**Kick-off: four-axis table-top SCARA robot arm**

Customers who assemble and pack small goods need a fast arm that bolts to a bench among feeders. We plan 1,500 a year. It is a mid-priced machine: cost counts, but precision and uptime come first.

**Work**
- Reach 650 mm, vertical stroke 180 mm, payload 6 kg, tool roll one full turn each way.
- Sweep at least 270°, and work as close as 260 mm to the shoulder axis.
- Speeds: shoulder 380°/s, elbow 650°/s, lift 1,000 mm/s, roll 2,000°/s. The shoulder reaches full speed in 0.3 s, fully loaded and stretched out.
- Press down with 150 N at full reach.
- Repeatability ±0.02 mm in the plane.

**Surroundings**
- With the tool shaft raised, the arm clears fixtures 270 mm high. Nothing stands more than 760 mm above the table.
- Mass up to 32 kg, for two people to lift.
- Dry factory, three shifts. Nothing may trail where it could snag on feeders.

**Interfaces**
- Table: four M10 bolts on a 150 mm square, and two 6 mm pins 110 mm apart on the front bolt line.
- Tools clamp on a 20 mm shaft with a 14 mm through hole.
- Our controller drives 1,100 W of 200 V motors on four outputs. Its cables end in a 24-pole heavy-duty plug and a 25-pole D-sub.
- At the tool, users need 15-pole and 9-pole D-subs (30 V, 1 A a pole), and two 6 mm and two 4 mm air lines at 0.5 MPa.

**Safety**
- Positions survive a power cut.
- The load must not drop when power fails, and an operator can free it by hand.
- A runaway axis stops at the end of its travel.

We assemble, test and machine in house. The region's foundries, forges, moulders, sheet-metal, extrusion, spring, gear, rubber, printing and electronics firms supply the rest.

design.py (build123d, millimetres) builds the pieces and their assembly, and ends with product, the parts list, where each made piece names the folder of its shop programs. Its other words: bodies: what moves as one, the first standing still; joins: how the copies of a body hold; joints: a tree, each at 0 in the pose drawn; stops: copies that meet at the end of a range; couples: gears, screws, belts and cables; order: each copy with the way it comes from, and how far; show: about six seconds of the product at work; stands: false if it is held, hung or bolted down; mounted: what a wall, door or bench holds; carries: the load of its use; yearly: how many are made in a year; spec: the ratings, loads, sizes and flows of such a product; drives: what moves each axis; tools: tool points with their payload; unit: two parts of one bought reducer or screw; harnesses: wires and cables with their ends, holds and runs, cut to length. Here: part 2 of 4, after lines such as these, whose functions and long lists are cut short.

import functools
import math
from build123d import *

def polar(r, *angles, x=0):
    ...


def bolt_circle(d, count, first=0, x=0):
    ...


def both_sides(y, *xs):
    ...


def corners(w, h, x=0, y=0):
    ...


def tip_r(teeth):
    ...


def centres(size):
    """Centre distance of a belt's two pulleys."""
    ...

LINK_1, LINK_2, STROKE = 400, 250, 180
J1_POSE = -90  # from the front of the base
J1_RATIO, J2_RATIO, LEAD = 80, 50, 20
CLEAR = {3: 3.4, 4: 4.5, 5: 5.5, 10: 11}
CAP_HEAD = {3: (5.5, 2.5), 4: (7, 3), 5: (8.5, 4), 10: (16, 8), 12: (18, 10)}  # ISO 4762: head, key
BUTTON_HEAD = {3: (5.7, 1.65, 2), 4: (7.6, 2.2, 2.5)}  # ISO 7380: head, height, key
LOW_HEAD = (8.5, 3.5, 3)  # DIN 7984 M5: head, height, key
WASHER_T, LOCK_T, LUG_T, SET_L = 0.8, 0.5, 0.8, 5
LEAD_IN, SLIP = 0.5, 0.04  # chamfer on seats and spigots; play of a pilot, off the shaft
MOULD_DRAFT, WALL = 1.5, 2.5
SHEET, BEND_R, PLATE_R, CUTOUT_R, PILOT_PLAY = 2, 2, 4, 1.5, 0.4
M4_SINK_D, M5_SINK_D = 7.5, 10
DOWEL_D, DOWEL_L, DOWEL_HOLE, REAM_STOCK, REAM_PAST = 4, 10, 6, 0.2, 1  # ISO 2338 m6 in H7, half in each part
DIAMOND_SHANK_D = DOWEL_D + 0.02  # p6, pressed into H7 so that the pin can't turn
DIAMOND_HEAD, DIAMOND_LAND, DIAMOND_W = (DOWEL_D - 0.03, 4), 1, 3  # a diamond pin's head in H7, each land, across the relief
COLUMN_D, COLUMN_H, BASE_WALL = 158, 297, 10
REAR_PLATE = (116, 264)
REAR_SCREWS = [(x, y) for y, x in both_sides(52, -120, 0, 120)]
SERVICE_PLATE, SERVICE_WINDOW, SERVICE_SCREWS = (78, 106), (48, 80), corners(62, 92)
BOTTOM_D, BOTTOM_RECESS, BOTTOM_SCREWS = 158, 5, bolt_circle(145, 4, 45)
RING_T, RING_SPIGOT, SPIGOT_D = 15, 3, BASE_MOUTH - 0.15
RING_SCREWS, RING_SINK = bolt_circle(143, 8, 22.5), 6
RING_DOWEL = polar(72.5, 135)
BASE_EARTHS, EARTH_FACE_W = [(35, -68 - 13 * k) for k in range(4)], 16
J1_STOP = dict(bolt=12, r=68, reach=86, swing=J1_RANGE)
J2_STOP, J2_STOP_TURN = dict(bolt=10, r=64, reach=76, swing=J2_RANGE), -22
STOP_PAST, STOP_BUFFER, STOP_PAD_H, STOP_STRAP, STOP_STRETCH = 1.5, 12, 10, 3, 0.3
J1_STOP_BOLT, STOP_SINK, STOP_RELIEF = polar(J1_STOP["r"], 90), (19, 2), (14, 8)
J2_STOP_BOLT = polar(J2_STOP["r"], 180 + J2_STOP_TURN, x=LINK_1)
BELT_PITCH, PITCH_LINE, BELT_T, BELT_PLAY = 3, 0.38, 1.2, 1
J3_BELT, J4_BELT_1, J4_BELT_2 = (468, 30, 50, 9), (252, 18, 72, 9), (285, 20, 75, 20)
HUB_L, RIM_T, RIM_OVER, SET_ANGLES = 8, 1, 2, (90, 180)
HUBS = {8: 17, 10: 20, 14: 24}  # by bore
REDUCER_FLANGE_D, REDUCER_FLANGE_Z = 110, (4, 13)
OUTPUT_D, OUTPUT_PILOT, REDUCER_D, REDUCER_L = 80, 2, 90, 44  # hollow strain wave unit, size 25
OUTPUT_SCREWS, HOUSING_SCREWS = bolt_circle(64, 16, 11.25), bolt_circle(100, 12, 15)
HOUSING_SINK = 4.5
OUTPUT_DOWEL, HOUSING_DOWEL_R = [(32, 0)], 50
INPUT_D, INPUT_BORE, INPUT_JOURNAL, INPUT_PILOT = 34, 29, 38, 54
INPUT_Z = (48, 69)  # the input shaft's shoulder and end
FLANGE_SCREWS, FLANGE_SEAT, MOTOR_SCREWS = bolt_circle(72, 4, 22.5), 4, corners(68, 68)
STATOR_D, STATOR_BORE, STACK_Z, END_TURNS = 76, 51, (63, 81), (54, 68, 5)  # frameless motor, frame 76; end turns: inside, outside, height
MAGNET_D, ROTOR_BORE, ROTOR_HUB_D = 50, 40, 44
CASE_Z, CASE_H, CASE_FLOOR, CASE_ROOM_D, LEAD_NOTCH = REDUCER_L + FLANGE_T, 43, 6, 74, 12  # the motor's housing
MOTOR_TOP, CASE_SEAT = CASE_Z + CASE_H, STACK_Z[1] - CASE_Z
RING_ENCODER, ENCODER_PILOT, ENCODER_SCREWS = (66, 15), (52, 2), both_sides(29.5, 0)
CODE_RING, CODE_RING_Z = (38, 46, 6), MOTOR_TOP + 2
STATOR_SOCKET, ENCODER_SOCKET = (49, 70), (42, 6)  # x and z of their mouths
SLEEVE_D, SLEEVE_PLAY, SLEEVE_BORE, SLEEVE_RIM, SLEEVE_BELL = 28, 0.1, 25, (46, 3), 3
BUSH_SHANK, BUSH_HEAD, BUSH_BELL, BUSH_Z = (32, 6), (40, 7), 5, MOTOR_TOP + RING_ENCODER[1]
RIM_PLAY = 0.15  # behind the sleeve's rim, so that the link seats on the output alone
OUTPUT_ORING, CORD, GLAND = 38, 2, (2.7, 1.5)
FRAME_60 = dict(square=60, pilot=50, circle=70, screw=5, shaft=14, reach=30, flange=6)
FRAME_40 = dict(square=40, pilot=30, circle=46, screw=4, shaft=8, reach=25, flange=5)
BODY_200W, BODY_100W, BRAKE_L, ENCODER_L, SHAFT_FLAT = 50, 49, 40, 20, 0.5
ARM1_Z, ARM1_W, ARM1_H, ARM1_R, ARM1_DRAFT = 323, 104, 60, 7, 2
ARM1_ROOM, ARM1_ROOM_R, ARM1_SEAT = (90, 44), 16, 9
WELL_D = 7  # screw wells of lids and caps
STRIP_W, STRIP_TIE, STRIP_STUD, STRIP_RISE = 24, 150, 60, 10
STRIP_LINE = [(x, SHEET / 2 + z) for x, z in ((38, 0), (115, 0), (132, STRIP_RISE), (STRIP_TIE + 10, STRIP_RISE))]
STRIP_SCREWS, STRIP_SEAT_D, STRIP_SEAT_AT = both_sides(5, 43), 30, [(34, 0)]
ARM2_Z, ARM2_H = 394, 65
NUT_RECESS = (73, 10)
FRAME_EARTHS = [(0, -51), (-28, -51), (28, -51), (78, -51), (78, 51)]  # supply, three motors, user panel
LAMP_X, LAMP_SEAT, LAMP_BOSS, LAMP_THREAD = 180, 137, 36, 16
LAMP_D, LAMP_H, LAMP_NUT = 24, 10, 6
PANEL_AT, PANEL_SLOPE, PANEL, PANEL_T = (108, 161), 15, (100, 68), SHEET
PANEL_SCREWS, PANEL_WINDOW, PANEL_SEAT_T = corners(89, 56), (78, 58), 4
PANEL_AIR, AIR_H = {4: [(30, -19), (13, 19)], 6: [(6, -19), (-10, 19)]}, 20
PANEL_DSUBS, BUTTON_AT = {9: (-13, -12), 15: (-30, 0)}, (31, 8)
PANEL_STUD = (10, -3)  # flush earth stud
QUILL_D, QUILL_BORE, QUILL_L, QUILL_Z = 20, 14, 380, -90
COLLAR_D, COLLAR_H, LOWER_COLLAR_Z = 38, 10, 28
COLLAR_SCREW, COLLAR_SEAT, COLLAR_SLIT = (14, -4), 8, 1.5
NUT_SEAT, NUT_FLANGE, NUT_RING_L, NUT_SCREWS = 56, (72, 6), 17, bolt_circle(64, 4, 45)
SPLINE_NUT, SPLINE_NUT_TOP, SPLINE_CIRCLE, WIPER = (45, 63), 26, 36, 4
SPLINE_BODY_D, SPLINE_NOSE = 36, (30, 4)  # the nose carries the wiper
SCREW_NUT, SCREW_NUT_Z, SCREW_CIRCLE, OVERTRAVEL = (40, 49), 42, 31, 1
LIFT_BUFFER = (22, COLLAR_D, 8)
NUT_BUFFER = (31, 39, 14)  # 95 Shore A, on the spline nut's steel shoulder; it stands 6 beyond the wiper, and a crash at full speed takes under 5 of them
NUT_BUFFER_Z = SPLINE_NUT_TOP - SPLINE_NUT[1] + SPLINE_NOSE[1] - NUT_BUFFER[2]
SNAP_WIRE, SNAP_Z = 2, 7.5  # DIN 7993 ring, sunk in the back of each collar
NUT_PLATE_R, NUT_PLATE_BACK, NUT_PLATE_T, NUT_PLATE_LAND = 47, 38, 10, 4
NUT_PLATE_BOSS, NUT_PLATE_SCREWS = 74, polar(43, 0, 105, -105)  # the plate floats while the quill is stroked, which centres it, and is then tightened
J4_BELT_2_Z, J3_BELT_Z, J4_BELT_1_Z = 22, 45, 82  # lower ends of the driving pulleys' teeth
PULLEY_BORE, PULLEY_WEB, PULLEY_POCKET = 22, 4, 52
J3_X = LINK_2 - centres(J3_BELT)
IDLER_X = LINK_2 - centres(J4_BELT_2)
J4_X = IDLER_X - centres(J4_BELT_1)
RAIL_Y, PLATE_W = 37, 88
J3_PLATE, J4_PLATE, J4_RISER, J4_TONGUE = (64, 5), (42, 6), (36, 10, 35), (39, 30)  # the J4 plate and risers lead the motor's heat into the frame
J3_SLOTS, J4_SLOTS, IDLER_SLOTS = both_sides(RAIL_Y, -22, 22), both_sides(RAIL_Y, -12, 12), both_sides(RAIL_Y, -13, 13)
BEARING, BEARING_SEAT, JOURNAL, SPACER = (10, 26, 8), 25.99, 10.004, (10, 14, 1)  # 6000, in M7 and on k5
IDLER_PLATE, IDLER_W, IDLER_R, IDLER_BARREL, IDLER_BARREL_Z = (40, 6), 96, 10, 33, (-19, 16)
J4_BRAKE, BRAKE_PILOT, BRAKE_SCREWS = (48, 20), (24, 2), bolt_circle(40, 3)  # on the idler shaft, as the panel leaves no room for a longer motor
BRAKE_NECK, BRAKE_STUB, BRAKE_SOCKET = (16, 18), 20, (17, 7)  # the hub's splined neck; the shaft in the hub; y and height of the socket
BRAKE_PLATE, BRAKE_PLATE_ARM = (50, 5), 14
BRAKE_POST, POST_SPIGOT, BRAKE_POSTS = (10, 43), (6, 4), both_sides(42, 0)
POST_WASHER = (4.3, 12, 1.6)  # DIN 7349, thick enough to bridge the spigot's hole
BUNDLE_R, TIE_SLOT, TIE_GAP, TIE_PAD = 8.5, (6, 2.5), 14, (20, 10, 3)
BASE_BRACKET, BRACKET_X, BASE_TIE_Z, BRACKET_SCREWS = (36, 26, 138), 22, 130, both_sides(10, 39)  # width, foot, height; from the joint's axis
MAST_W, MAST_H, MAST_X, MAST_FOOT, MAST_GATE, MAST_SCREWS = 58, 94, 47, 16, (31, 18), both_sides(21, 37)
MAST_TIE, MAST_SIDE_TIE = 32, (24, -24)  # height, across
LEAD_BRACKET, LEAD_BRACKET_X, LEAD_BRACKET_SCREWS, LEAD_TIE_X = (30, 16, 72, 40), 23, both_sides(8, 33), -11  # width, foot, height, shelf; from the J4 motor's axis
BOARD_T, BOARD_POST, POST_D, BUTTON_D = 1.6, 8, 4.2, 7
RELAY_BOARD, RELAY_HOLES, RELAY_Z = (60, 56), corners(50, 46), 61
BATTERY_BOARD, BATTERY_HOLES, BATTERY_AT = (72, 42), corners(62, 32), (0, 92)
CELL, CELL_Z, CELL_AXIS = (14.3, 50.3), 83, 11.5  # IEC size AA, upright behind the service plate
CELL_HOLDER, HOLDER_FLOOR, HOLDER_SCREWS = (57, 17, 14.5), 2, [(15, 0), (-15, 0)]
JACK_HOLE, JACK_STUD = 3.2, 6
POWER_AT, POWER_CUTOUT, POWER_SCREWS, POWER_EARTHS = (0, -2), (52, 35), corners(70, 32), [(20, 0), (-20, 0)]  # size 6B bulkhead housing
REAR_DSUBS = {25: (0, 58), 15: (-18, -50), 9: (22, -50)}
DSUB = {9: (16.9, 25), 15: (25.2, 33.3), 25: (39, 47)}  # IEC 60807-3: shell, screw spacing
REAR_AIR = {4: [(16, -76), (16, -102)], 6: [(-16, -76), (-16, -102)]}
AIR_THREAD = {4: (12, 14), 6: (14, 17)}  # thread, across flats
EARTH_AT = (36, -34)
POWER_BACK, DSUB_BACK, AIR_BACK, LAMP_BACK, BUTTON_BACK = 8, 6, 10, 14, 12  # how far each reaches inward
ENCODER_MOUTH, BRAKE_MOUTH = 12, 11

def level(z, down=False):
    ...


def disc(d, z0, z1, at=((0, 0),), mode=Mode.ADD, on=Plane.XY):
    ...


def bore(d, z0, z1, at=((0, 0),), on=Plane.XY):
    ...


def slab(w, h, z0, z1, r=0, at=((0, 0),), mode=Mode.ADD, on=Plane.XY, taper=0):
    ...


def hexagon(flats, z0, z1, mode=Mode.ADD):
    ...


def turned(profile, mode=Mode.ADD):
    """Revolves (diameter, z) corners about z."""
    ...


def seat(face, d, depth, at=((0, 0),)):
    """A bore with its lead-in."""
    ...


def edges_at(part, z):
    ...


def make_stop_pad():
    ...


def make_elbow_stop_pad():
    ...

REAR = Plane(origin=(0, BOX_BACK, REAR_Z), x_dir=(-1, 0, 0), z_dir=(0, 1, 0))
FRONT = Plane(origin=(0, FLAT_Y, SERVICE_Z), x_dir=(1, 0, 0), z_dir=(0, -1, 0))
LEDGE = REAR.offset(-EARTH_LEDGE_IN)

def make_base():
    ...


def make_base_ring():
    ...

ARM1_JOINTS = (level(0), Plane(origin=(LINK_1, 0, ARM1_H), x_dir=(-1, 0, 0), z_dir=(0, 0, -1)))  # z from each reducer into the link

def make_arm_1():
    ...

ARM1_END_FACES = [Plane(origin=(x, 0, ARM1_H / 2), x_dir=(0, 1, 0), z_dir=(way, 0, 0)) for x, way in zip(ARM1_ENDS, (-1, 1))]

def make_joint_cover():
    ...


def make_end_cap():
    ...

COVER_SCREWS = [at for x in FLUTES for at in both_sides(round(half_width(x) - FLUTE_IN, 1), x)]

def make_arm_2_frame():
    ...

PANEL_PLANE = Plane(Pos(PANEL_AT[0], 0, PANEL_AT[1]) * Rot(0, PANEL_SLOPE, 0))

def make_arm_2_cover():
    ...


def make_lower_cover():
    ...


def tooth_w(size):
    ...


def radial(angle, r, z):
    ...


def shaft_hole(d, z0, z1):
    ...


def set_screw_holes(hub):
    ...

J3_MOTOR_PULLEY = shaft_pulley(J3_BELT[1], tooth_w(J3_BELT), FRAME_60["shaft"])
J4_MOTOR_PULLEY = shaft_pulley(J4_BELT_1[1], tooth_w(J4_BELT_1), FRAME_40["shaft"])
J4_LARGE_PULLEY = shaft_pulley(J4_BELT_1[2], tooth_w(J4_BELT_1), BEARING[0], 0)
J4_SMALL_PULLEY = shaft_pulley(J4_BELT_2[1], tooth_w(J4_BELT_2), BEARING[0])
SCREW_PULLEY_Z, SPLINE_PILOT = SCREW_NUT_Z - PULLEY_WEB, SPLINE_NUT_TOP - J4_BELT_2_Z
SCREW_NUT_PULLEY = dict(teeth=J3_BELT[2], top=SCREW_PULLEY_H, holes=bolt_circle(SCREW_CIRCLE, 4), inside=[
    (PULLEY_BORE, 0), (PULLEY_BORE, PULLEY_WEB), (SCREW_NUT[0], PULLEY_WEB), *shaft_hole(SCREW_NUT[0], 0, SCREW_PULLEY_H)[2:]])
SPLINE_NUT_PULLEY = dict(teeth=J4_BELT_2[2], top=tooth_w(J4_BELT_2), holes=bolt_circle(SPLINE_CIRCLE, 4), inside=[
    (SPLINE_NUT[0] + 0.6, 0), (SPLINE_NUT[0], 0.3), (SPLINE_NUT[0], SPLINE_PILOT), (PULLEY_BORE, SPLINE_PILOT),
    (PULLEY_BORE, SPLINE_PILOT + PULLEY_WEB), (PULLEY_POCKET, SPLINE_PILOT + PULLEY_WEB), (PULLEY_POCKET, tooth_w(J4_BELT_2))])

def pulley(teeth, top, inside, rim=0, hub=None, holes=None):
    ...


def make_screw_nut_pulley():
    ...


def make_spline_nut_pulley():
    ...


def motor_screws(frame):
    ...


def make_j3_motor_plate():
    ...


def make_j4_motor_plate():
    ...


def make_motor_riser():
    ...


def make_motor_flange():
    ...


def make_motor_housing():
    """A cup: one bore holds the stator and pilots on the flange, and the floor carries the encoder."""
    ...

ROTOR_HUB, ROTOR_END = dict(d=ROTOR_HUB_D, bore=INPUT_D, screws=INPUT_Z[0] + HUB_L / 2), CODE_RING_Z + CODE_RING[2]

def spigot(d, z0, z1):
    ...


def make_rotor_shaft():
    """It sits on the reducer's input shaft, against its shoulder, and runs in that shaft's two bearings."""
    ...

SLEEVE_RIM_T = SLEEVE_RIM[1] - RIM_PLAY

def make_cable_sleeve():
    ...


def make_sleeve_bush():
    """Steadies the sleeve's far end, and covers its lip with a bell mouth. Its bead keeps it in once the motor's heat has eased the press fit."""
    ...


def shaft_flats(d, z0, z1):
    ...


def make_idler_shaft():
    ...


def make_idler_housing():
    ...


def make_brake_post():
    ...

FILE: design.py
def make_brake_plate():
    d, t = BRAKE_PLATE
    with BuildPart() as p:
        with BuildSketch() as s:
            Circle(d / 2)
            SlotCenterPoint((0, 0), BRAKE_POSTS[0], BRAKE_PLATE_ARM)
            fillet(s.vertices().filter_by(lambda v: 1 < abs(v.Y) < d / 2), PLATE_R)
        extrude(amount=t)
        bore(BRAKE_PILOT[0], 0, t)
        bore(3, 0, t, BRAKE_SCREWS)
        bore(POST_SPIGOT[0], 0, t, BRAKE_POSTS)
    return p.part


def make_nut_plate():
    with BuildPart() as p:
        disc(2 * NUT_PLATE_R, 0, NUT_PLATE_LAND)
        split(bisect_by=Plane.YZ.offset(-NUT_PLATE_BACK))
        disc(NUT_PLATE_BOSS, 0, NUT_PLATE_T)
        seat(level(NUT_PLATE_T), NUT_SEAT, NUT_PLATE_T)
        bore(4, 0, NUT_PLATE_T, NUT_SCREWS)
        bore(CLEAR[4], 0, NUT_PLATE_T, NUT_PLATE_SCREWS)
    return p.part


def make_lift_buffer():
    return tube(*LIFT_BUFFER)


def make_nut_buffer():
    return tube(*NUT_BUFFER)


COLLAR_FACE = Plane(origin=(*COLLAR_SCREW, COLLAR_H / 2), x_dir=(1, 0, 0), z_dir=(0, -1, 0))
COLLAR_OUT = [(COLLAR_D - 1, 0), (COLLAR_D, LEAD_IN), (COLLAR_D, COLLAR_H - LEAD_IN), (COLLAR_D - 1, COLLAR_H)]
SNAP_SEAT, SNAP_ROOM = round(SNAP_Z - SNAP_WIRE / math.sqrt(2), 1), SNAP_WIRE / 2 + 0.1  # a 45 degree seat, and a wall that keeps the ring in its groove
COLLAR_IN = [*shaft_hole(QUILL_D, 0, COLLAR_H)[:2], (QUILL_D, SNAP_SEAT), (QUILL_D + 2 * SNAP_ROOM, SNAP_SEAT + SNAP_ROOM), (QUILL_D + 2 * SNAP_ROOM, COLLAR_H)]


def make_stop_collar():
    with BuildPart() as p:
        turned(COLLAR_OUT + COLLAR_IN[::-1])
        slab(COLLAR_D, COLLAR_SLIT, 0, COLLAR_H, at=[(COLLAR_D / 2, 0)], mode=Mode.SUBTRACT)
        with BuildSketch(COLLAR_FACE):
            SlotCenterPoint((COLLAR_SEAT, 0), (0, 0), COLLAR_SEAT)
        extrude(amount=COLLAR_D, mode=Mode.SUBTRACT)
        bore(CLEAR[4], COLLAR_SCREW[1], 0, on=COLLAR_FACE)
        bore(4, -COLLAR_D, 0, on=COLLAR_FACE)
    return p.part


# ---- Sheet steel

def dsub_cutout(pins):
    return DSUB[pins][0] + 2.6, 11.4


def dsub_screws(pins, x=0, y=0):
    return [(x + side * DSUB[pins][1] / 2, y) for side in (1, -1)]


PANEL_JACKS = [(x, y + u) for pins, (x, y) in PANEL_DSUBS.items() for u, _ in dsub_screws(pins)]
REAR_JACKS = [at for pins, spot in REAR_DSUBS.items() for at in dsub_screws(pins, *spot)]
SOCKET_SCREWS = [(POWER_AT[0] + x, POWER_AT[1] + y) for x, y in POWER_SCREWS]
BATTERY_POSTS = [(BATTERY_AT[0] + x, BATTERY_AT[1] + y) for x, y in BATTERY_HOLES]


def make_connector_plate():
    with BuildPart() as p:
        slab(*REAR_PLATE, 0, SHEET, PLATE_R)
        bore(CLEAR[4], 0, SHEET, REAR_SCREWS)
        slab(*POWER_CUTOUT, 0, SHEET, CUTOUT_R, [POWER_AT], Mode.SUBTRACT)
        bore(CLEAR[4], 0, SHEET, SOCKET_SCREWS)
        bore(4, 0, SHEET, [EARTH_AT])
        for pins, at in REAR_DSUBS.items():
            slab(*dsub_cutout(pins), 0, SHEET, CUTOUT_R, [at], Mode.SUBTRACT)
        bore(JACK_HOLE, 0, SHEET, REAR_JACKS)
        for hose, at in REAR_AIR.items():
            bore(AIR_THREAD[hose][0] + PILOT_PLAY, 0, SHEET, at)
        bore(POST_D, 0, SHEET, BATTERY_POSTS)
    return p.part


def make_user_panel():
    with BuildPart() as p:
        slab(*PANEL, 0, PANEL_T, PLATE_R)
        bore(CLEAR[3], 0, PANEL_T, PANEL_SCREWS)
        for pins, at in PANEL_DSUBS.items():
            slab(*dsub_cutout(pins)[::-1], 0, PANEL_T, CUTOUT_R, [at], Mode.SUBTRACT)
        bore(JACK_HOLE, 0, PANEL_T, PANEL_JACKS)
        bore(4, 0, PANEL_T, [PANEL_STUD])
        for hose, at in PANEL_AIR.items():
            bore(AIR_THREAD[hose][0] + PILOT_PLAY, 0, PANEL_T, at)
        bore(BUTTON_D + PILOT_PLAY, 0, PANEL_T, [BUTTON_AT])
    return p.part


def make_service_plate():
    with BuildPart() as p:
        slab(*SERVICE_PLATE, 0, SHEET, PLATE_R)
        bore(CLEAR[4], 0, SHEET, SERVICE_SCREWS)
    return p.part


def make_bottom_cover():
    with BuildPart() as p:
        disc(BOTTOM_D, 0, SHEET)
        bore(CLEAR[4], 0, SHEET, BOTTOM_SCREWS + BRACKET_SCREWS)
    return p.part


def folded(width, points):
    """A strip bent along a line through the middle of the sheet, given as (x, z)."""
    with BuildSketch(Plane.XZ.offset(-width / 2)) as s:
        with BuildLine():
            FilletPolyline(*points, radius=BEND_R + SHEET / 2)
        trace(line_width=SHEET)
    extrude(s.sketch, width, dir=(0, -1, 0))


def tie_slots(at, x, size=TIE_SLOT):
    """In a bracket's upright, at (height, across)."""
    slab(*size, x, x + SHEET, 1, [(y, z) for z, y in at], Mode.SUBTRACT, Plane.YZ)


def angle_line(x0, x1, height):
    return [(x0, SHEET / 2), (x1, SHEET / 2), (x1, height)]


BRACKET_LINE = angle_line(BRACKET_X + BASE_BRACKET[1], BRACKET_X + SHEET / 2, BASE_BRACKET[2])
MAST_LINE = angle_line(MAST_X - MAST_FOOT, MAST_X, MAST_H)
LEAD_LINE = [*angle_line(LEAD_BRACKET_X + LEAD_BRACKET[1], LEAD_BRACKET_X, LEAD_BRACKET[2]), (LEAD_BRACKET_X - LEAD_BRACKET[3], LEAD_BRACKET[2])]
BRACKET_TIES, MAST_TIES = ([(z + side * TIE_GAP / 2, 0) for side in (1, -1)] for z in (BASE_TIE_Z - BOTTOM_RECESS, MAST_TIE))
LEAD_TIES = both_sides(TIE_GAP / 2, LEAD_TIE_X)
RELAY_FACE = Plane(origin=(MAST_X - SHEET / 2, 0, RELAY_Z), x_dir=(0, 0, -1), z_dir=(1, 0, 0))
HOLDER_FACE = Plane(origin=(BRACKET_X + SHEET, 0, CELL_Z - BOTTOM_RECESS), x_dir=(0, 0, 1), z_dir=(1, 0, 0))


def make_arm_cable_strip():
    with BuildPart() as p:
        folded(STRIP_W, STRIP_LINE)
        bore(CLEAR[4], 0, SHEET, STRIP_SCREWS)
        bore(4, 0, SHEET, [(STRIP_STUD, 0)])
        slab(*TIE_SLOT, STRIP_RISE, STRIP_RISE + SHEET, 1, both_sides(TIE_GAP / 2, STRIP_TIE), Mode.SUBTRACT)
    return p.part


def make_base_cable_bracket():
    with BuildPart() as p:
        folded(BASE_BRACKET[0], BRACKET_LINE)
        bore(CLEAR[4], 0, SHEET, BRACKET_SCREWS)
        tie_slots(BRACKET_TIES, BRACKET_X)
        bore(3, -SHEET, 0, HOLDER_SCREWS, HOLDER_FACE)
    return p.part


def make_cable_mast():
    with BuildPart() as p:
        folded(MAST_W, MAST_LINE)
        slab(4 * MAST_X, MAST_GATE[0], 0, MAST_GATE[1], mode=Mode.SUBTRACT)
        bore(CLEAR[4], 0, SHEET, MAST_SCREWS)
        tie_slots(MAST_TIES, MAST_X - SHEET / 2)
        tie_slots([MAST_SIDE_TIE], MAST_X - SHEET / 2, TIE_SLOT[::-1])
        bore(POST_D, 0, SHEET, RELAY_HOLES, RELAY_FACE)
    return p.part


def make_lead_bracket():
    width, _, height, _ = LEAD_BRACKET
    with BuildPart() as p:
        folded(width, LEAD_LINE)
        bore(CLEAR[4], 0, SHEET, LEAD_BRACKET_SCREWS)
        slab(*TIE_SLOT, height - SHEET, height + SHEET, 1, LEAD_TIES, Mode.SUBTRACT)
    return p.part


# ---- Circuit boards

def board(size, holes):
    with BuildPart() as p:
        slab(*size, 0, BOARD_T)
        bore(3.2, 0, BOARD_T, holes)
    return p.part


def make_battery_board():
    return board(BATTERY_BOARD, BATTERY_HOLES)


def make_relay_board():
    return board(RELAY_BOARD, RELAY_HOLES)


# ---- Bought: strain wave reducer

ROLLER_Z, ROLLER = 10.5, 3


def roller_race(play):
    r = ROLLER + play
    return [(OUTPUT_D - 2 * r, ROLLER_Z), (OUTPUT_D, ROLLER_Z - r), (OUTPUT_D + 2 * r, ROLLER_Z), (OUTPUT_D, ROLLER_Z + r)]


def ring_groove(oring, z0, z1):
    mean = oring + CORD
    turned([(mean - GLAND[0], z0), (mean + GLAND[0], z0), (mean + GLAND[0], z1), (mean - GLAND[0], z1)], Mode.SUBTRACT)


def make_circular_spline():
    (z0, z1), body, pilot = REDUCER_FLANGE_Z, REDUCER_D - SLIP, INPUT_PILOT - SLIP
    with BuildPart() as p:
        turned([(OUTPUT_D + 0.4, z0), (REDUCER_FLANGE_D - 1, z0), (REDUCER_FLANGE_D, z0 + 0.5), (REDUCER_FLANGE_D, z1), (body, z1), (body, REDUCER_L - 0.5), (body - 1, REDUCER_L),
                (pilot, REDUCER_L), (pilot, REDUCER_L + 3), (INPUT_JOURNAL + 0.1, REDUCER_L + 3), (INPUT_JOURNAL + 0.1, 39), (63.2, 39), (63.2, 26), (68, 26), (68, 18), (OUTPUT_D + 0.4, 18)])
        turned(roller_race(0), Mode.SUBTRACT)
        bore(DOWEL_D, z1 - DOWEL_L / 2, z1, polar(HOUSING_DOWEL_R, 180))
        bore(CLEAR[4], z0, z1, HOUSING_SCREWS)
        bore(M4_SINK_D, z0, z0 + HOUSING_SINK, HOUSING_SCREWS)
        bore(5, REDUCER_L - 12, REDUCER_L, FLANGE_SCREWS)
    return p.part


def make_crossed_rollers():
    with BuildPart() as p:
        turned(roller_race(0))  # the rollers as one ring
    return p.part


def make_flexspline():
    d = OUTPUT_D - SLIP
    with BuildPart() as p:
        turned([(SLEEVE_RIM[0] + 0.2, 0), (d - 1, 0), (d, 0.5), (d, 17), (63, 17), (63, 38), (61.6, 38), (61.6, 17), (INPUT_JOURNAL + 0.1, 17), (INPUT_JOURNAL + 0.1, 9),
                (SLEEVE_D, 9), (SLEEVE_D, SLEEVE_RIM[1] + 0.5), (SLEEVE_D + 1, SLEEVE_RIM[1]), (SLEEVE_RIM[0] + 0.2, SLEEVE_RIM[1])])
        turned(roller_race(0.05), Mode.SUBTRACT)
        ring_groove(OUTPUT_ORING, SLEEVE_RIM[1], SLEEVE_RIM[1] + GLAND[1])  # its ring seals the sleeve's rim and presses it on the link
        bore(4, 0, 12, OUTPUT_SCREWS)
        bore(DOWEL_D, 0, DOWEL_L / 2, OUTPUT_DOWEL)
    return p.part


def make_wave_generator():
    (shoulder, end), journal, d = INPUT_Z, INPUT_JOURNAL, INPUT_D - 0.02
    with BuildPart() as p:
        turned([(INPUT_BORE, 9.1), (journal, 9.1), (journal, 28), (61.5, 28), (61.5, 37), (44, 37), (44, 38.9), (journal, 38.9), (journal, shoulder), (d, shoulder), (d, end), (INPUT_BORE, end)])
        shaft_flats(INPUT_D, shoulder, shoulder + HUB_L)
    return p.part


# ---- Bought: servo motors, z from the mounting face into the body

POWER_PLUG, ENCODER_PLUG, BRAKE_PLUG = (10, 10, 9.5), (10.4, 7.4, 6.5), (7.8, 6.2, 5.5)  # Mini-Fit 2x2, Micro-Fit 2x3, JST XH 2


def socket_y(frame, plug):
    return frame["square"] / 2 + plug[1] / 2 + 1.5


def motor_shell(frame, z0, z1, plug, side, mouth):
    """A length of motor body, relieved for its screws, with a socket that opens to the rear."""
    square, y = frame["square"], side * socket_y(frame, plug)
    with BuildSketch(level(z0)) as s:
        Rectangle(square, square)
        with Locations(*corners(square, square)):
            relief = square - frame["circle"] / math.sqrt(2) + CAP_HEAD[frame["screw"]][0] + 2
            RectangleRounded(relief, relief, 4, mode=Mode.SUBTRACT)
    extrude(s.sketch, z1 - z0)
    slab(plug[0] + 3, plug[1] + 3, mouth - plug[2] - 5, mouth, at=[(0, y)])  # an insulating housing, drawn as one with the body
    slab(*plug[:2], mouth - plug[2], mouth, at=[(0, y)], mode=Mode.SUBTRACT)


def stator(frame, length):
    with BuildPart() as p:
        slab(frame["square"], frame["square"], 0, frame["flange"], 4)
        disc(frame["pilot"] - SLIP, -2.5, 0)
        bore(CLEAR[frame["screw"]], 0, frame["flange"], motor_screws(frame))
        motor_shell(frame, frame["flange"], length, POWER_PLUG, 1, length)
        bore(frame["shaft"] + 0.06, -2.5, length)
        bore(frame["square"] / 2 + 1, 10, length - 8)
    return p.part


def rotor(frame, length, brake=0):
    with BuildPart() as p:
        disc(frame["shaft"] - 0.02, -frame["reach"], length + brake + 8)
        chamfer(edges_at(p, -frame["reach"]), LEAD_IN)
        disc(frame["square"] / 2, 10.1, length - 8.1)  # magnets
        if brake:
            disc(40, length + 12, length + 15)  # brake disc
        disc(frame["square"] / 2, length + brake + 7, length + brake + 8)  # code disc
        shaft_flats(frame["shaft"], -frame["reach"], -4)
    return p.part


def encoder(frame):
    with BuildPart() as p:
        motor_shell(frame, 0, ENCODER_L, ENCODER_PLUG, -1, ENCODER_MOUTH)
        bore(frame["square"] / 2 + 6, 0, ENCODER_L - 3)
    return p.part


def make_brake():
    with BuildPart() as p:
        motor_shell(FRAME_60, 0, BRAKE_L, BRAKE_PLUG, -1, BRAKE_MOUTH)
        bore(FRAME_60["shaft"] + 2, 0, BRAKE_L)
        bore(42, 11.9, 15.1)
    return p.part


def socket(plug, mouth, depth, wall=1.5):
    """An insulating housing that opens along z of the plane mouth; drawn as one with its body"""
    slab(plug[0] + 2 * wall, plug[1] + 2 * wall, -depth, 0, on=mouth)
    slab(*plug[:2], -plug[2], 0, mode=Mode.SUBTRACT, on=mouth)


BRAKE_HUB, J4_BRAKE_MOUTH = dict(d=HUBS[BEARING[0]], bore=BEARING[0], screws=-HUB_L / 2), Plane(Pos(0, BRAKE_SOCKET[0], J4_BRAKE[1] + BRAKE_SOCKET[1]))


def make_j4_brake():
    """Coil, springs and the friction disc that slides on the hub's neck as one"""
    (d, h), (pilot, reach) = J4_BRAKE, BRAKE_PILOT
    with BuildPart() as p:
        turned([(0, -reach), *spigot(pilot - SLIP, 0, -reach)[::-1], *spigot(d, 0, h), (0, h)])
        bore(BRAKE_NECK[0] + 0.1, -reach, h)
        bore(CLEAR[3], 0, h, BRAKE_SCREWS)
        socket(BRAKE_PLUG, J4_BRAKE_MOUTH, BRAKE_SOCKET[1])
    return p.part


def make_j4_brake_hub():
    """From the pulley's hub toward -z."""
    d, end = BRAKE_NECK[0], -HUB_L - BRAKE_NECK[1]
    with BuildPart() as p:
        turned([(BRAKE_HUB["d"], 0), (BRAKE_HUB["d"], -HUB_L), *spigot(d, -HUB_L, end), *shaft_hole(BRAKE_HUB["bore"], end, 0)])
        set_screw_holes(BRAKE_HUB)
    return p.part


# ---- Bought: frameless motor and ring encoder of a joint

STATOR_MOUTH = Plane(Pos(STATOR_SOCKET[0], 0, STATOR_SOCKET[1]))
RING_ENCODER_MOUTH = Plane(origin=(ENCODER_SOCKET[0], 0, ENCODER_SOCKET[1]), x_dir=(0, 1, 0), z_dir=(1, 0, 0))


def make_joint_stator():
    """Potted end turns; the leads pass through the housing's notch to the socket."""
    (z0, z1), (inside, outside, h) = STACK_Z, END_TURNS
    with BuildPart() as p:
        disc(outside, z0 - h, z1 + h)
        bore(inside, z0 - h, z1 + h)
        disc(STATOR_D - SLIP, z0, z1)
        bore(STATOR_BORE, z0, z1)
        slab(STATOR_SOCKET[0] - inside / 2 - 2, LEAD_NOTCH - 1, z0 - h, z0 - 0.5, at=[((STATOR_SOCKET[0] + inside / 2) / 2, 0)])
        socket(POWER_PLUG, STATOR_MOUTH, POWER_PLUG[2] + 5)
    return p.part


def make_ring_encoder():
    (d, h), (pilot, reach) = RING_ENCODER, ENCODER_PILOT
    with BuildPart() as p:
        turned([(0, -reach), *spigot(pilot - SLIP, 0, -reach)[::-1], *spigot(d, 0, h), (0, h)])
        bore(CODE_RING[1] + 1, -reach, h - BUSH_SHANK[1])
        seat(level(h), *BUSH_SHANK)
        bore(CLEAR[3], 0, h, ENCODER_SCREWS)
        socket(ENCODER_PLUG, RING_ENCODER_MOUTH, ENCODER_PLUG[2] + 5)
    return p.part


# ---- Bought: ball screw spline

SPLINE_TRACKS, TRACK_D, QUILL_END = polar(QUILL_D / 2 + 0.4, 65, 115, 245, 295), 2.8, 40


def make_quill():
    turn = Helix(LEAD, LEAD, QUILL_D / 2 + 0.7, mode=Mode.PRIVATE)
    with BuildPart() as groove:  # ball track
        with BuildSketch(Plane.XZ):
            with Locations((QUILL_D / 2 + 0.7, 0)):
                Circle(1.6)
        sweep(path=turn, is_frenet=True)
    with BuildPart() as p:
        turned([(QUILL_BORE, 0), (QUILL_D - 1, 0), (QUILL_D, LEAD_IN), (QUILL_D, QUILL_L - LEAD_IN), (QUILL_D - 1, QUILL_L), (QUILL_BORE, QUILL_L)])
        for z in range(QUILL_END + 2, QUILL_L - COLLAR_H - LEAD, LEAD):
            add(Pos(0, 0, z) * Rot(0, 0, 180) * groove.part, mode=Mode.SUBTRACT)
        with Locations((0, 0, LOWER_COLLAR_Z + COLLAR_H - SNAP_Z), (0, 0, QUILL_L - COLLAR_H + SNAP_Z)):
            Torus(QUILL_D / 2, SNAP_WIRE / 2, mode=Mode.SUBTRACT)
        bore(TRACK_D, 0, QUILL_L, SPLINE_TRACKS)
        slab(2, QUILL_D, 5, 20, at=[(QUILL_D / 2, 0)], mode=Mode.SUBTRACT)  # tool end: 20 h7 with a clamping flat
    return p.part


def make_nut_bearing():
    low, d = NUT_FLANGE[1] - NUT_RING_L, NUT_SEAT - SLIP
    with BuildPart() as p:
        turned([(45.2, low), (d - 1, low), (d, low + 0.5), (d, 0), (NUT_FLANGE[0], 0), NUT_FLANGE, (45.2, NUT_FLANGE[1]), (45.2, 3.05), (50.1, 3.05), (50.1, -8.05), (45.2, -8.05)])
        bore(CLEAR[4], 0, NUT_FLANGE[1], NUT_SCREWS)
    return p.part


def make_screw_nut():
    """z from its bearing's flange face."""
    d, low = SCREW_NUT[0] - SLIP, SCREW_NUT_Z - ARM2_H - NUT_PLATE_T
    top, hole = low + SCREW_NUT[1], QUILL_D + 0.1
    with BuildPart() as p:
        turned([(hole, low), (d - 1, low), (d, low + 0.5), (d, -11), (45, -11), (45, -8), (50, -8), (50, 3), (45, 3), (45, 8), (COLLAR_D, 8), (COLLAR_D, top), (hole, top)])
        bore(5, low, low + 9, SCREW_NUT_PULLEY["holes"])
    return p.part


def make_spline_nut():
    """z from its bearing's flange face, downward as fitted."""
    d, low = SPLINE_NUT[0] - SLIP, NUT_RECESS[1] - SPLINE_NUT_TOP
    top, hole, (nose, nose_l) = low + SPLINE_NUT[1], QUILL_D + 0.06, SPLINE_NOSE
    with BuildPart() as p:
        turned([(hole, low), (d - 1, low), (d, low + 0.5), (d, -8), (50, -8), (50, 3), (d, 3), (d, 12), (SPLINE_BODY_D, 12), (SPLINE_BODY_D, top - nose_l),
                (nose, top - nose_l), (nose, top + WIPER), (hole, top + WIPER)])
        disc(TRACK_D - 0.08, low + 4, top - 4, SPLINE_TRACKS)  # rows of balls
        bore(5, low, low + 9, SPLINE_NUT_PULLEY["holes"])
    return p.part


def belt(size):
    """The belt's back, from the driving pulley to the driven one on +x."""
    (_, small, large, width), span = size, centres(size)
    lean = math.degrees(math.asin((tip_r(large) - tip_r(small)) / span))
    with BuildPart() as p:
        with BuildSketch():
            for over, mode in ((BELT_T, Mode.ADD), (0, Mode.SUBTRACT)):
                with BuildLine():
                    a = ThreePointArc(*polar(tip_r(small) + over, 90 + lean, 180, 270 - lean))
                    b = ThreePointArc(*polar(tip_r(large) + over, 270 - lean, 0, 90 + lean, x=span))
                    Line(a @ 1, b @ 0)
                    Line(b @ 1, a @ 0)
                make_face(mode=mode)
        extrude(amount=width, dir=(0, 0, 1))
    return p.part


# ---- Bought: sockets, fittings and lamp

def make_power_socket():
    """Size 6B bulkhead housing with its locking lever, and a male insert: 24 pins, and a leading earth contact at each end"""
    with BuildPart() as p:
        slab(80, 43, 0, 4, 4)
        slab(60, 43, 4, 26, 4)
        slab(52, 35, 12, 26, 2, mode=Mode.SUBTRACT)
        slab(44, 30, -POWER_BACK, 16, 2)
        bore(CLEAR[4], 0, 4, POWER_SCREWS)
        disc(1.6, 16, 23, [(6 * i - 15, 6 * j - 9) for i in range(6) for j in range(4)])
        slab(1.5, 6, 16, 26, at=POWER_EARTHS)
        for side in (1, -1):  # the lever lies open, drawn as one with the housing
            disc(7, side * 29, side * 34, [(0, 16)], on=Plane.YZ)
            with BuildSketch(Plane.YZ.offset(side * 31)):
                SlotCenterPoint((16, 20), (0, 16), 11)
            extrude(amount=0.5, both=True)
        disc(9, -31, 31, [(32, 24)], on=Plane.YZ)
    return p.part


def dsub(pins):
    shell, spacing = DSUB[pins]
    with BuildPart() as p:
        slab(spacing + 5.8, 12.5, 0, 1, 1)
        slab(shell + 2, 10.8, -DSUB_BACK, 0, 2)
        with BuildSketch(level(1)) as s:
            Trapezoid(shell, 8, 80)
            fillet(s.vertices(), 2)
        extrude(amount=6)
        bore(3.1, 0, 1, dsub_screws(pins))
        bore(1.1, 3, 7, [(1.385 * (k - (pins - 1) / 2), 1.42 if k % 2 else -1.42) for k in range(pins)])
    return p.part


def hex_post(flats, height, size, stud, hole):
    with BuildPart() as p:
        hexagon(flats, 0, height)
        disc(size, -stud, 0)
        bore(size, height - hole, height)
    return p.part


def air_fitting(hose):
    """Push-in bulkhead union; z = 0 on the panel's inner face."""
    thread, flats = AIR_THREAD[hose]
    with BuildPart() as p:
        hexagon(flats, -4, 0)
        disc(thread, 0, 11)
        disc(thread - 2, -AIR_BACK, AIR_H)
        disc(thread - 0.5, AIR_H - 2, AIR_H)
        bore(hose, -AIR_BACK, AIR_H)
    return p.part


def nut(size, flats, height):
    with BuildPart() as p:
        hexagon(flats, 0, height)
        bore(size, 0, height)
    return p.part


def make_lamp_body():
    with BuildPart() as p:
        turned([(0, -LAMP_BACK), (13, -LAMP_BACK), (13, -9), (LAMP_THREAD, -9), (LAMP_THREAD, 0), (LAMP_D + 2, 0), (LAMP_D + 2, 2), (LAMP_D, 3), (LAMP_D, LAMP_H), (0, LAMP_H)])
    return p.part


def make_lamp_lens():
    with BuildPart() as p:
        disc(LAMP_D - 1, 0, 14)
        fillet(edges_at(p, 14), 10.5)
        bore(12, 0, 8)
    return p.part


def make_release_button():
    """z = 0 on the panel's inner face."""
    with BuildPart() as p:
        disc(9.5, -BUTTON_BACK, 0)
        disc(BUTTON_D, 0, 5)
        disc(4.5, 5, 7)
    return p.part


def make_cell_holder():
    """The cell lies along x."""
    d, length = CELL
    with BuildPart() as p:
        slab(*CELL_HOLDER[:2], 0, CELL_HOLDER[2], 1)
        bore(d, -length / 2, length / 2, [(0, CELL_AXIS)], Plane.YZ)
        slab(length / 3, CELL_HOLDER[1], CELL_AXIS - 4, CELL_HOLDER[2], at=[(length / 3, 0), (-length / 3, 0)], mode=Mode.SUBTRACT)
        bore(CLEAR[3], 0, HOLDER_FLOOR, HOLDER_SCREWS)
        bore(WELL_D, HOLDER_FLOOR, CELL_AXIS, HOLDER_SCREWS)
    return p.part

# ---- Bought: standard parts

def make_cell():
    d, length = CELL
    with BuildPart() as p:
        disc(d, 0, length - 1.2)
        chamfer(p.edges().filter_by(GeomType.CIRCLE), 0.4)
        disc(5.1, 0, length)
    return p.part


def make_dowel():
    with BuildPart() as p:
        disc(DOWEL_D, 0, DOWEL_L)
        chamfer(p.edges().filter_by(GeomType.CIRCLE), 0.4)
    return p.part


def make_diamond_pin():
    """The round shank, below z = 0, is pressed in. The head bears only on its two lands, on y; it is relieved along x, toward the pilot that it clocks."""
    d, h = DIAMOND_HEAD
    with BuildPart() as p:
        turned([(0, 0), *spigot(d, 0, h), (0, h)])
        with BuildSketch():
            side = [(DIAMOND_LAND / 2, -d / 2), (DIAMOND_W / 2, 0), (DIAMOND_LAND / 2, d / 2)]
            Polygon(*side, *((-x, -y) for x, y in side), align=None)
        extrude(amount=h, mode=Mode.INTERSECT)
        turned([*shank(DIAMOND_SHANK_D, DOWEL_L / 2), (0, 0)])
    return p.part


def make_snap_ring():
    with BuildPart() as p:
        Torus(QUILL_D / 2, SNAP_WIRE / 2)
        slab(QUILL_D, 3, -SNAP_WIRE, SNAP_WIRE, at=[(QUILL_D / 2, 0)], mode=Mode.SUBTRACT)
    return p.part


def tube(inside, outside, length):
    with BuildPart() as p:
        disc(outside, 0, length)
        bore(inside, 0, length)
    return p.part


def oring(inside):
    with BuildPart() as p:
        Torus((inside + CORD) / 2, CORD / 2)
    return p.part


def shank(size, length):
    return [(0, -length), (size - 0.8, -length), (size, 0.4 - length), (size, 0)]


@functools.cache
def cap_screw(size, length):
    head, key = CAP_HEAD[size]
    with BuildPart() as p:
        turned([*shank(size, length), (head, 0), (head, 0.9 * size), (head - 0.2 * size, size), (0, size)])
        hexagon(key, 0.45 * size, size, Mode.SUBTRACT)
    return p.part


@functools.cache
def button_screw(size, length):
    head, height, key = BUTTON_HEAD[size]
    with BuildPart() as p:
        turned([*shank(size, length), (head, 0), (head, height), (0, height)])
        fillet(edges_at(p, height), 0.85 * height)
        hexagon(key, 0.4 * height, height, Mode.SUBTRACT)
    return p.part


def low_head_screw(length):
    head, height, key = LOW_HEAD
    with BuildPart() as p:
        turned([*shank(5, length), *spigot(head, 0, height), (0, height)])
        hexagon(key, 0.3 * height, height, Mode.SUBTRACT)
    return p.part


def make_set_screw():
    with BuildPart() as p:
        turned([*shank(4, SET_L), (0, 0)])
        hexagon(2, -2, 0, Mode.SUBTRACT)
    return p.part


def make_earth_stud():
    with BuildPart() as p:
        disc(4, 0, 10)
    return p.part


def make_tie_pad():
    with BuildPart() as p:
        slab(*TIE_PAD[:2], 0, TIE_PAD[2], 1)
    return p.part


def make_lock_nut():
    with BuildPart() as p:
        hexagon(7, 0, 3.2)
        disc(6.6, 0, 5)
        bore(4, 0, 5)
    return p.part


def make_lock_washer():
    with BuildPart() as p:
        disc(8, 0, LOCK_T)
        bore(4.3, 0, LOCK_T)
        bore(1.6, 0, LOCK_T, bolt_circle(8, 8))
    return p.part


def make_insert():
    with BuildPart() as p:
        disc(4, -PANEL_SEAT_T, 0)
        bore(3, -PANEL_SEAT_T, 0)
    return p.part


# ---- Places

OVER = Rot(180, 0, 0)
RING = Pos(0, 0, COLUMN_H)
BOTTOM = Pos(0, 0, BOTTOM_RECESS - SHEET) * Rot(0, 0, -90)
BRACKET = BOTTOM * Pos(0, 0, SHEET)
HOLDER = BRACKET * HOLDER_FACE.location
PLATE, PLATE_OUT = REAR.location, REAR.offset(SHEET).location
ARM1 = Pos(0, 0, ARM1_Z) * Rot(0, 0, J1_POSE - 90)
ARM2 = ARM1 * Pos(LINK_1, 0, ARM2_Z - ARM1_Z)
DECK = ARM2 * Pos(0, 0, ARM2_H)
J1 = Pos(0, 0, ARM1_Z + OUTPUT_PILOT) * Rot(0, 0, 90) * OVER
J2 = ARM1 * Pos(LINK_1, 0, ARM1_H - OUTPUT_PILOT) * Rot(0, 0, 180)
OUTPUTS = [ARM1 * joint.offset(OUTPUT_PILOT).location * OVER for joint in ARM1_JOINTS]
MOTOR_TOPS = [joint * Pos(0, 0, MOTOR_TOP) for joint in (J1, J2)]
SEATS = [ARM1 * joint.offset(ARM1_SEAT).location for joint in ARM1_JOINTS]
LIDS = [ARM1 * joint.offset(ARM1_H).location for joint in ARM1_JOINTS]
CAPS = [ARM1 * end.location for end in ARM1_END_FACES]
MAST = MOTOR_TOPS[1]
RELAY = MAST * RELAY_FACE.location
NOSE = ARM2 * Pos(LINK_2, 0, 0)
NUT_PLATE = NOSE * Pos(0, 0, ARM2_H)
UPPER_NUT, LOWER_NUT = NUT_PLATE * Pos(0, 0, NUT_PLATE_T), NOSE * Pos(0, 0, NUT_RECESS[1]) * OVER
COLLARS = [NOSE * Pos(0, 0, QUILL_Z + z) * Rot(0, 0, 180) * turn for z, turn in ((LOWER_COLLAR_Z + COLLAR_H, OVER), (QUILL_L - COLLAR_H, Location()))]
J3_BED, J4_BED, IDLER = DECK * Pos(J3_X, 0, 0), DECK * Pos(J4_X, 0, J4_RISER[2]), DECK * Pos(IDLER_X, 0, 0)
MOTOR_3, MOTOR_4 = J3_BED * Pos(0, 0, J3_PLATE[1]) * Rot(0, 0, 180), J4_BED * Pos(0, 0, J4_PLATE[1]) * Rot(0, 0, 180)
J3_DRIVER, J4_DRIVER, J4_DRIVEN = (ARM2 * Pos(x, 0, z + tooth_w(size)) * Rot(0, 0, 90) * OVER
                                   for x, z, size in ((J3_X, J3_BELT_Z, J3_BELT), (J4_X, J4_BELT_1_Z, J4_BELT_1), (IDLER_X, J4_BELT_1_Z, J4_BELT_1)))
IDLER_DRIVER = ARM2 * Pos(IDLER_X, 0, J4_BELT_2_Z) * Rot(0, 0, 180)
BRAKE_DRIVER, BRAKE_BED = J4_DRIVEN * Pos(0, 0, -HUB_L), IDLER * Pos(0, 0, IDLER_PLATE[1] + BRAKE_POST[1])
BRAKE_4 = BRAKE_BED * Pos(0, 0, BRAKE_PLATE[1])
LEADS = J4_BED * Pos(0, 0, J4_PLATE[1])
USER, USER_OUT = DECK * PANEL_PLANE.location, DECK * PANEL_PLANE.offset(PANEL_T).location
LAMP = DECK * Pos(LAMP_X, 0, LAMP_SEAT)
TIES = [BRACKET * Pos(BRACKET_X + SHEET, 0, BASE_TIE_Z - BOTTOM_RECESS) * Rot(0, 90, 90), SEATS[0] * Pos(STRIP_TIE, 0, STRIP_RISE + SHEET), MAST * Pos(MAST_X - SHEET / 2, 0, MAST_TIE) * Rot(0, -90, 90)]
STUDS = [PLATE_OUT * Pos(*EARTH_AT) * OVER, SEATS[0] * Pos(STRIP_STUD, 0, 0), USER_OUT * Pos(*PANEL_STUD) * OVER]
EARTHS = [*(LEDGE.location * Pos(*at) for at in BASE_EARTHS), *(DECK * Pos(*at) for at in FRAME_EARTHS)]
DIAMOND_PINS = [*(joint * Pos(-HOUSING_DOWEL_R, 0, REDUCER_FLANGE_Z[1]) * OVER for joint in (J1, J2)), *(output * Pos(*OUTPUT_DOWEL[0]) for output in OUTPUTS)]


def each(part, frames, points, z=0, turn=Location()):
    frames = frames if isinstance(frames, (list, tuple)) else [frames]
    return [frame * Pos(x, y, z) * turn * part for frame in frames for x, y in points]


def set_screws(frame, hub):
    return [frame * radial(angle, hub["bore"] / 2 - SHAFT_FLAT + SET_L, hub["screws"]) for angle in SET_ANGLES]


SET_SCREWS = [*set_screws(J1, ROTOR_HUB), *set_screws(J2, ROTOR_HUB), *set_screws(J3_DRIVER, J3_MOTOR_PULLEY["hub"]), *set_screws(J4_DRIVER, J4_MOTOR_PULLEY["hub"]),
              *set_screws(IDLER_DRIVER, J4_SMALL_PULLEY["hub"]), *set_screws(J4_DRIVEN, J4_LARGE_PULLEY["hub"]), *set_screws(BRAKE_DRIVER, BRAKE_HUB)]

if __name__ == "__main__":
    housing, rollers, flexspline, wave = make_circular_spline(), make_crossed_rollers(), make_flexspline(), make_wave_generator()
    joint_stator, magnets, ring_encoder, code_ring = make_joint_stator(), tube(ROTOR_BORE, MAGNET_D, STACK_Z[1] - STACK_Z[0]), make_ring_encoder(), tube(*CODE_RING)
    low_screw, post_ends = low_head_screw(12), [IDLER * OVER, BRAKE_4]
    here, joints, lock_washer, washer, post = [(0, 0)], [J1, J2], make_lock_washer(), tube(4.3, 9, WASHER_T), tube(3, POST_D, BOARD_POST)
    jack, jack_nut, lock_nut = hex_post(4.5, 5, 3, JACK_STUD, 4), nut(3, 5.5, 2.4), make_lock_nut()
    bearings = [IDLER * Pos(0, 0, z) for z in (IDLER_BARREL_Z[0], IDLER_BARREL_Z[1] - BEARING[2])]
    spacers = [IDLER * Pos(0, 0, z) for z in (IDLER_BARREL_Z[0] - SPACER[2], IDLER_BARREL_Z[1])]
    assembly = Compound(children=[
        Location() * make_base(),  # Base-1
        RING * make_base_ring(),  # Base ring-1
        FRONT.location * make_service_plate(),  # Service plate-1
        PLATE * make_connector_plate(),  # Connector plate-1
        BOTTOM * make_bottom_cover(),  # Bottom cover-1
        BRACKET * make_base_cable_bracket(),  # Base cable bracket-1
        HOLDER * make_cell_holder(),  # Cell holder-1
        HOLDER * Pos(-CELL[1] / 2, 0, CELL_AXIS) * Rot(0, 90, 0) * make_cell(),  # Backup cell-1
        PLATE_OUT * Pos(*BATTERY_AT, -BOARD_POST) * OVER * make_battery_board(),  # Battery board-1
        J1 * housing,  # J1 circular spline-1
        J1 * rollers,  # J1 crossed rollers-1
        OUTPUTS[0] * flexspline,  # J1 flexspline-1
        J1 * wave,  # J1 wave generator-1
        J2 * housing,  # J2 circular spline-1
        J2 * rollers,  # J2 crossed rollers-1
        OUTPUTS[1] * flexspline,  # J2 flexspline-1
        J2 * wave,  # J2 wave generator-1
        J1 * joint_stator,  # J1 motor stator-1
        J1 * Pos(0, 0, STACK_Z[0]) * magnets,  # J1 motor rotor-1
        MOTOR_TOPS[0] * ring_encoder,  # J1 encoder-1
        J1 * Pos(0, 0, CODE_RING_Z) * code_ring,  # J1 code ring-1
        J2 * joint_stator,  # J2 motor stator-1
        J2 * Pos(0, 0, STACK_Z[0]) * magnets,  # J2 motor rotor-1
        MOTOR_TOPS[1] * ring_encoder,  # J2 encoder-1
        J2 * Pos(0, 0, CODE_RING_Z) * code_ring,  # J2 code ring-1
        *each(make_rotor_shaft(), joints, here),  # Rotor shaft
        *each(make_motor_flange(), joints, here, REDUCER_L),  # Motor flange
        *each(make_motor_housing(), joints, here, CASE_Z),  # Motor housing
        *each(make_cable_sleeve(), joints, here),  # Cable sleeve
        *each(make_sleeve_bush(), joints, here, BUSH_Z),  # Sleeve bush
        *each(oring(OUTPUT_ORING), joints, here, SLEEVE_RIM_T + (RIM_PLAY + GLAND[1]) / 2),  # Output O-ring
        *each(make_dowel(), RING, RING_DOWEL, -DOWEL_L / 2),  # Dowel
        *each(make_diamond_pin(), DIAMOND_PINS, here),  # Diamond pin
        ARM1 * make_arm_1(),  # Arm 1-1
        *each(make_joint_cover(), LIDS, here),  # Joint cover
        *each(make_end_cap(), CAPS, here),  # End cap
        SEATS[0] * make_arm_cable_strip(),  # Arm cable strip-1
        ARM2 * make_arm_2_frame(),  # Arm 2 frame-1
        DECK * make_arm_2_cover(),  # Arm 2 cover-1
        NOSE * OVER * make_lower_cover(),  # Lower cover-1
        USER * make_user_panel(),  # User panel-1
        MAST * make_cable_mast(),  # Cable mast-1
        RELAY * Pos(0, 0, BOARD_POST) * make_relay_board(),  # Relay board-1
        LEADS * make_lead_bracket(),  # Lead bracket-1
        NOSE * Pos(0, 0, QUILL_Z) * make_quill(),  # Quill-1
        UPPER_NUT * make_screw_nut(),  # Ball screw nut-1
        UPPER_NUT * make_nut_bearing(),  # Screw nut bearing-1
        LOWER_NUT * make_spline_nut(),  # Ball spline nut-1
        LOWER_NUT * make_nut_bearing(),  # Spline nut bearing-1
        NUT_PLATE * make_nut_plate(),  # Nut plate-1
        *each(make_stop_collar(), COLLARS, here),  # Stop collar
        *each(make_snap_ring(), COLLARS[::-1], here, SNAP_Z),  # Snap ring
        NOSE * Pos(0, 0, SCREW_NUT_Z + SCREW_NUT[1]) * make_lift_buffer(),  # Lift buffer-1
        NOSE * Pos(0, 0, NUT_BUFFER_Z) * make_nut_buffer(),  # Nut buffer-1
        NOSE * Pos(0, 0, SCREW_PULLEY_Z) * make_screw_nut_pulley(),  # Screw nut pulley-1
        NOSE * Pos(0, 0, J4_BELT_2_Z) * make_spline_nut_pulley(),  # Spline nut pulley-1
        J3_BED * make_j3_motor_plate(),  # J3 motor plate-1
        MOTOR_3 * stator(FRAME_60, BODY_200W),  # J3 motor stator-1
        MOTOR_3 * rotor(FRAME_60, BODY_200W, BRAKE_L),  # J3 motor rotor-1
        MOTOR_3 * Pos(0, 0, BODY_200W) * make_brake(),  # J3 brake-1
        MOTOR_3 * Pos(0, 0, BODY_200W + BRAKE_L) * encoder(FRAME_60),  # J3 encoder-1
        J3_DRIVER * pulley(**J3_MOTOR_PULLEY),  # J3 motor pulley-1
        ARM2 * Pos(J3_X, 0, J3_BELT_Z + BELT_PLAY) * belt(J3_BELT),  # J3 belt-1
        J4_BED * make_j4_motor_plate(),  # J4 motor plate-1
        MOTOR_4 * stator(FRAME_40, BODY_100W),  # J4 motor stator-1
        MOTOR_4 * rotor(FRAME_40, BODY_100W),  # J4 motor rotor-1
        MOTOR_4 * Pos(0, 0, BODY_100W) * encoder(FRAME_40),  # J4 encoder-1
        J4_DRIVER * pulley(**J4_MOTOR_PULLEY),  # J4 motor pulley-1
        IDLER_DRIVER * pulley(**J4_SMALL_PULLEY),  # J4 small pulley-1
        J4_DRIVEN * pulley(**J4_LARGE_PULLEY),  # J4 large pulley-1
        ARM2 * Pos(J4_X, 0, J4_BELT_1_Z + BELT_PLAY) * belt(J4_BELT_1),  # J4 first belt-1
        ARM2 * Pos(IDLER_X, 0, J4_BELT_2_Z + BELT_PLAY) * belt(J4_BELT_2),  # J4 second belt-1
        IDLER * make_idler_housing(),  # Idler housing-1
        IDLER * Pos(0, 0, sum(IDLER_BARREL_Z) / 2) * Rot(0, 0, 180) * make_idler_shaft(),  # Idler shaft-1
        *each(tube(BEARING[0], 15.1, BEARING[2]), bearings, here),  # Idler bearing inner
        *each(tube(15.2, *BEARING[1:]), bearings, here),  # Idler bearing outer
        *each(tube(*SPACER), spacers, here),  # Idler spacer
        *each(make_brake_post(), BRAKE_BED, BRAKE_POSTS, -BRAKE_POST[1] / 2),  # Brake post
        BRAKE_BED * make_brake_plate(),  # Brake plate-1
        BRAKE_4 * make_j4_brake(),  # J4 brake-1
        BRAKE_DRIVER * make_j4_brake_hub(),  # J4 brake hub-1
        *each(make_motor_riser(), DECK, both_sides(RAIL_Y, J4_X)),  # Motor riser
        PLATE_OUT * Pos(*POWER_AT) * make_power_socket(),  # Power socket-1
        PLATE_OUT * Pos(*REAR_DSUBS[25]) * dsub(25),  # Signal socket-1
        *each(dsub(15), [PLATE_OUT * Pos(*REAR_DSUBS[15]), USER_OUT * Pos(*PANEL_DSUBS[15]) * Rot(0, 0, 90)], here),  # User socket 15
        *each(dsub(9), [PLATE_OUT * Pos(*REAR_DSUBS[9]), USER_OUT * Pos(*PANEL_DSUBS[9]) * Rot(0, 0, 90)], here),  # User socket 9
        *each(air_fitting(4), PLATE, REAR_AIR[4]) + each(air_fitting(4), USER, PANEL_AIR[4]),  # Air fitting 4
        *each(air_fitting(6), PLATE, REAR_AIR[6]) + each(air_fitting(6), USER, PANEL_AIR[6]),  # Air fitting 6
        *each(nut(*AIR_THREAD[4], 3), PLATE_OUT, REAR_AIR[4]) + each(nut(*AIR_THREAD[4], 3), USER_OUT, PANEL_AIR[4]),  # Fitting nut 4
        *each(nut(*AIR_THREAD[6], 3), PLATE_OUT, REAR_AIR[6]) + each(nut(*AIR_THREAD[6], 3), USER_OUT, PANEL_AIR[6]),  # Fitting nut 6
        USER * Pos(*BUTTON_AT) * make_release_button(),  # Brake release button-1
        USER_OUT * Pos(*BUTTON_AT) * nut(BUTTON_D, 10, 2),  # Button nut-1
        LAMP * make_lamp_body(),  # Lamp body-1
        LAMP * Pos(0, 0, LAMP_H) * make_lamp_lens(),  # Lamp lens-1
        LAMP * Pos(0, 0, -WALL) * OVER * nut(LAMP_THREAD, 19, LAMP_NUT),  # Lamp nut-1
        ARM1 * Pos(0, 0, -STOP_PAD_H) * make_stop_pad(),  # Stop pad-1
        ARM2 * Pos(0, 0, -STOP_PAD_H) * Rot(0, 0, J2_STOP_TURN) * make_elbow_stop_pad(),  # Elbow stop pad-1
        *each(cap_screw(J1_STOP["bolt"], 20), RING, J1_STOP_BOLT, RING_T - STOP_SINK[1]),  # Stop bolt
        *each(cap_screw(J2_STOP["bolt"], 16), ARM1, J2_STOP_BOLT, ARM1_H),  # Elbow stop bolt
        *each(cap_screw(5, 20), RING, RING_SCREWS, RING_T - RING_SINK),  # Ring screw
        *each(cap_screw(4, 12), joints, HOUSING_SCREWS, REDUCER_FLANGE_Z[0] + HOUSING_SINK, OVER),  # Housing screw
        *each(cap_screw(4, 16), SEATS, OUTPUT_SCREWS),  # Output screw
        *each(cap_screw(4, 10), SEATS[0], STRIP_SCREWS, SHEET + LOCK_T),  # Strip screw
        *each(low_screw, joints, FLANGE_SCREWS, REDUCER_L + FLANGE_SEAT),  # Flange screw
        *each(cap_screw(5, 50), MOTOR_TOPS, MOTOR_SCREWS),  # Motor screw
        *each(cap_screw(3, 20), MOTOR_TOPS, ENCODER_SCREWS, RING_ENCODER[1]),  # Encoder screw
        *each(cap_screw(5, 12), MOTOR_3, motor_screws(FRAME_60), FRAME_60["flange"]),  # J3 motor screw
        *each(cap_screw(4, 12), MOTOR_4, motor_screws(FRAME_40), FRAME_40["flange"]),  # J4 motor screw
        *each(make_set_screw(), SET_SCREWS, here),  # Set screw
        *each(cap_screw(4, 12), [LOWER_NUT, UPPER_NUT], NUT_SCREWS, NUT_FLANGE[1]),  # Bearing screw
        *each(cap_screw(4, 12), NUT_PLATE, NUT_PLATE_SCREWS, NUT_PLATE_LAND),  # Nut plate screw
        *each(low_screw, NOSE, SPLINE_NUT_PULLEY["holes"], SPLINE_NUT_TOP + PULLEY_WEB) + each(low_screw, NOSE, SCREW_NUT_PULLEY["holes"], SCREW_NUT_Z - PULLEY_WEB, OVER),  # Pulley screw
        *each(washer, J3_BED, J3_SLOTS, J3_PLATE[1]) + each(washer, J4_BED, J4_SLOTS, J4_PLATE[1]) + each(washer, IDLER, IDLER_SLOTS, IDLER_PLATE[1]),  # Washer
        *each(cap_screw(4, 14), J3_BED, J3_SLOTS, J3_PLATE[1] + WASHER_T),  # Slot screw
        *each(tube(*POST_WASHER), post_ends, BRAKE_POSTS),  # Post washer
        *each(cap_screw(4, 10), post_ends, BRAKE_POSTS, POST_WASHER[2]),  # Post screw
        *each(cap_screw(3, 25), BRAKE_4, BRAKE_SCREWS, J4_BRAKE[1]),  # Brake screw
        *each(cap_screw(4, 50), J4_BED, J4_SLOTS, J4_PLATE[1] + WASHER_T),  # Riser screw
        *each(cap_screw(4, 14), IDLER, IDLER_SLOTS, IDLER_PLATE[1] + WASHER_T),  # Idler screw
        *each(cap_screw(4, 12), [at * COLLAR_FACE.location for at in COLLARS], here),  # Collar screw
        *each(cap_screw(4, 10), DECK, COVER_SCREWS, WALL),  # Cover screw
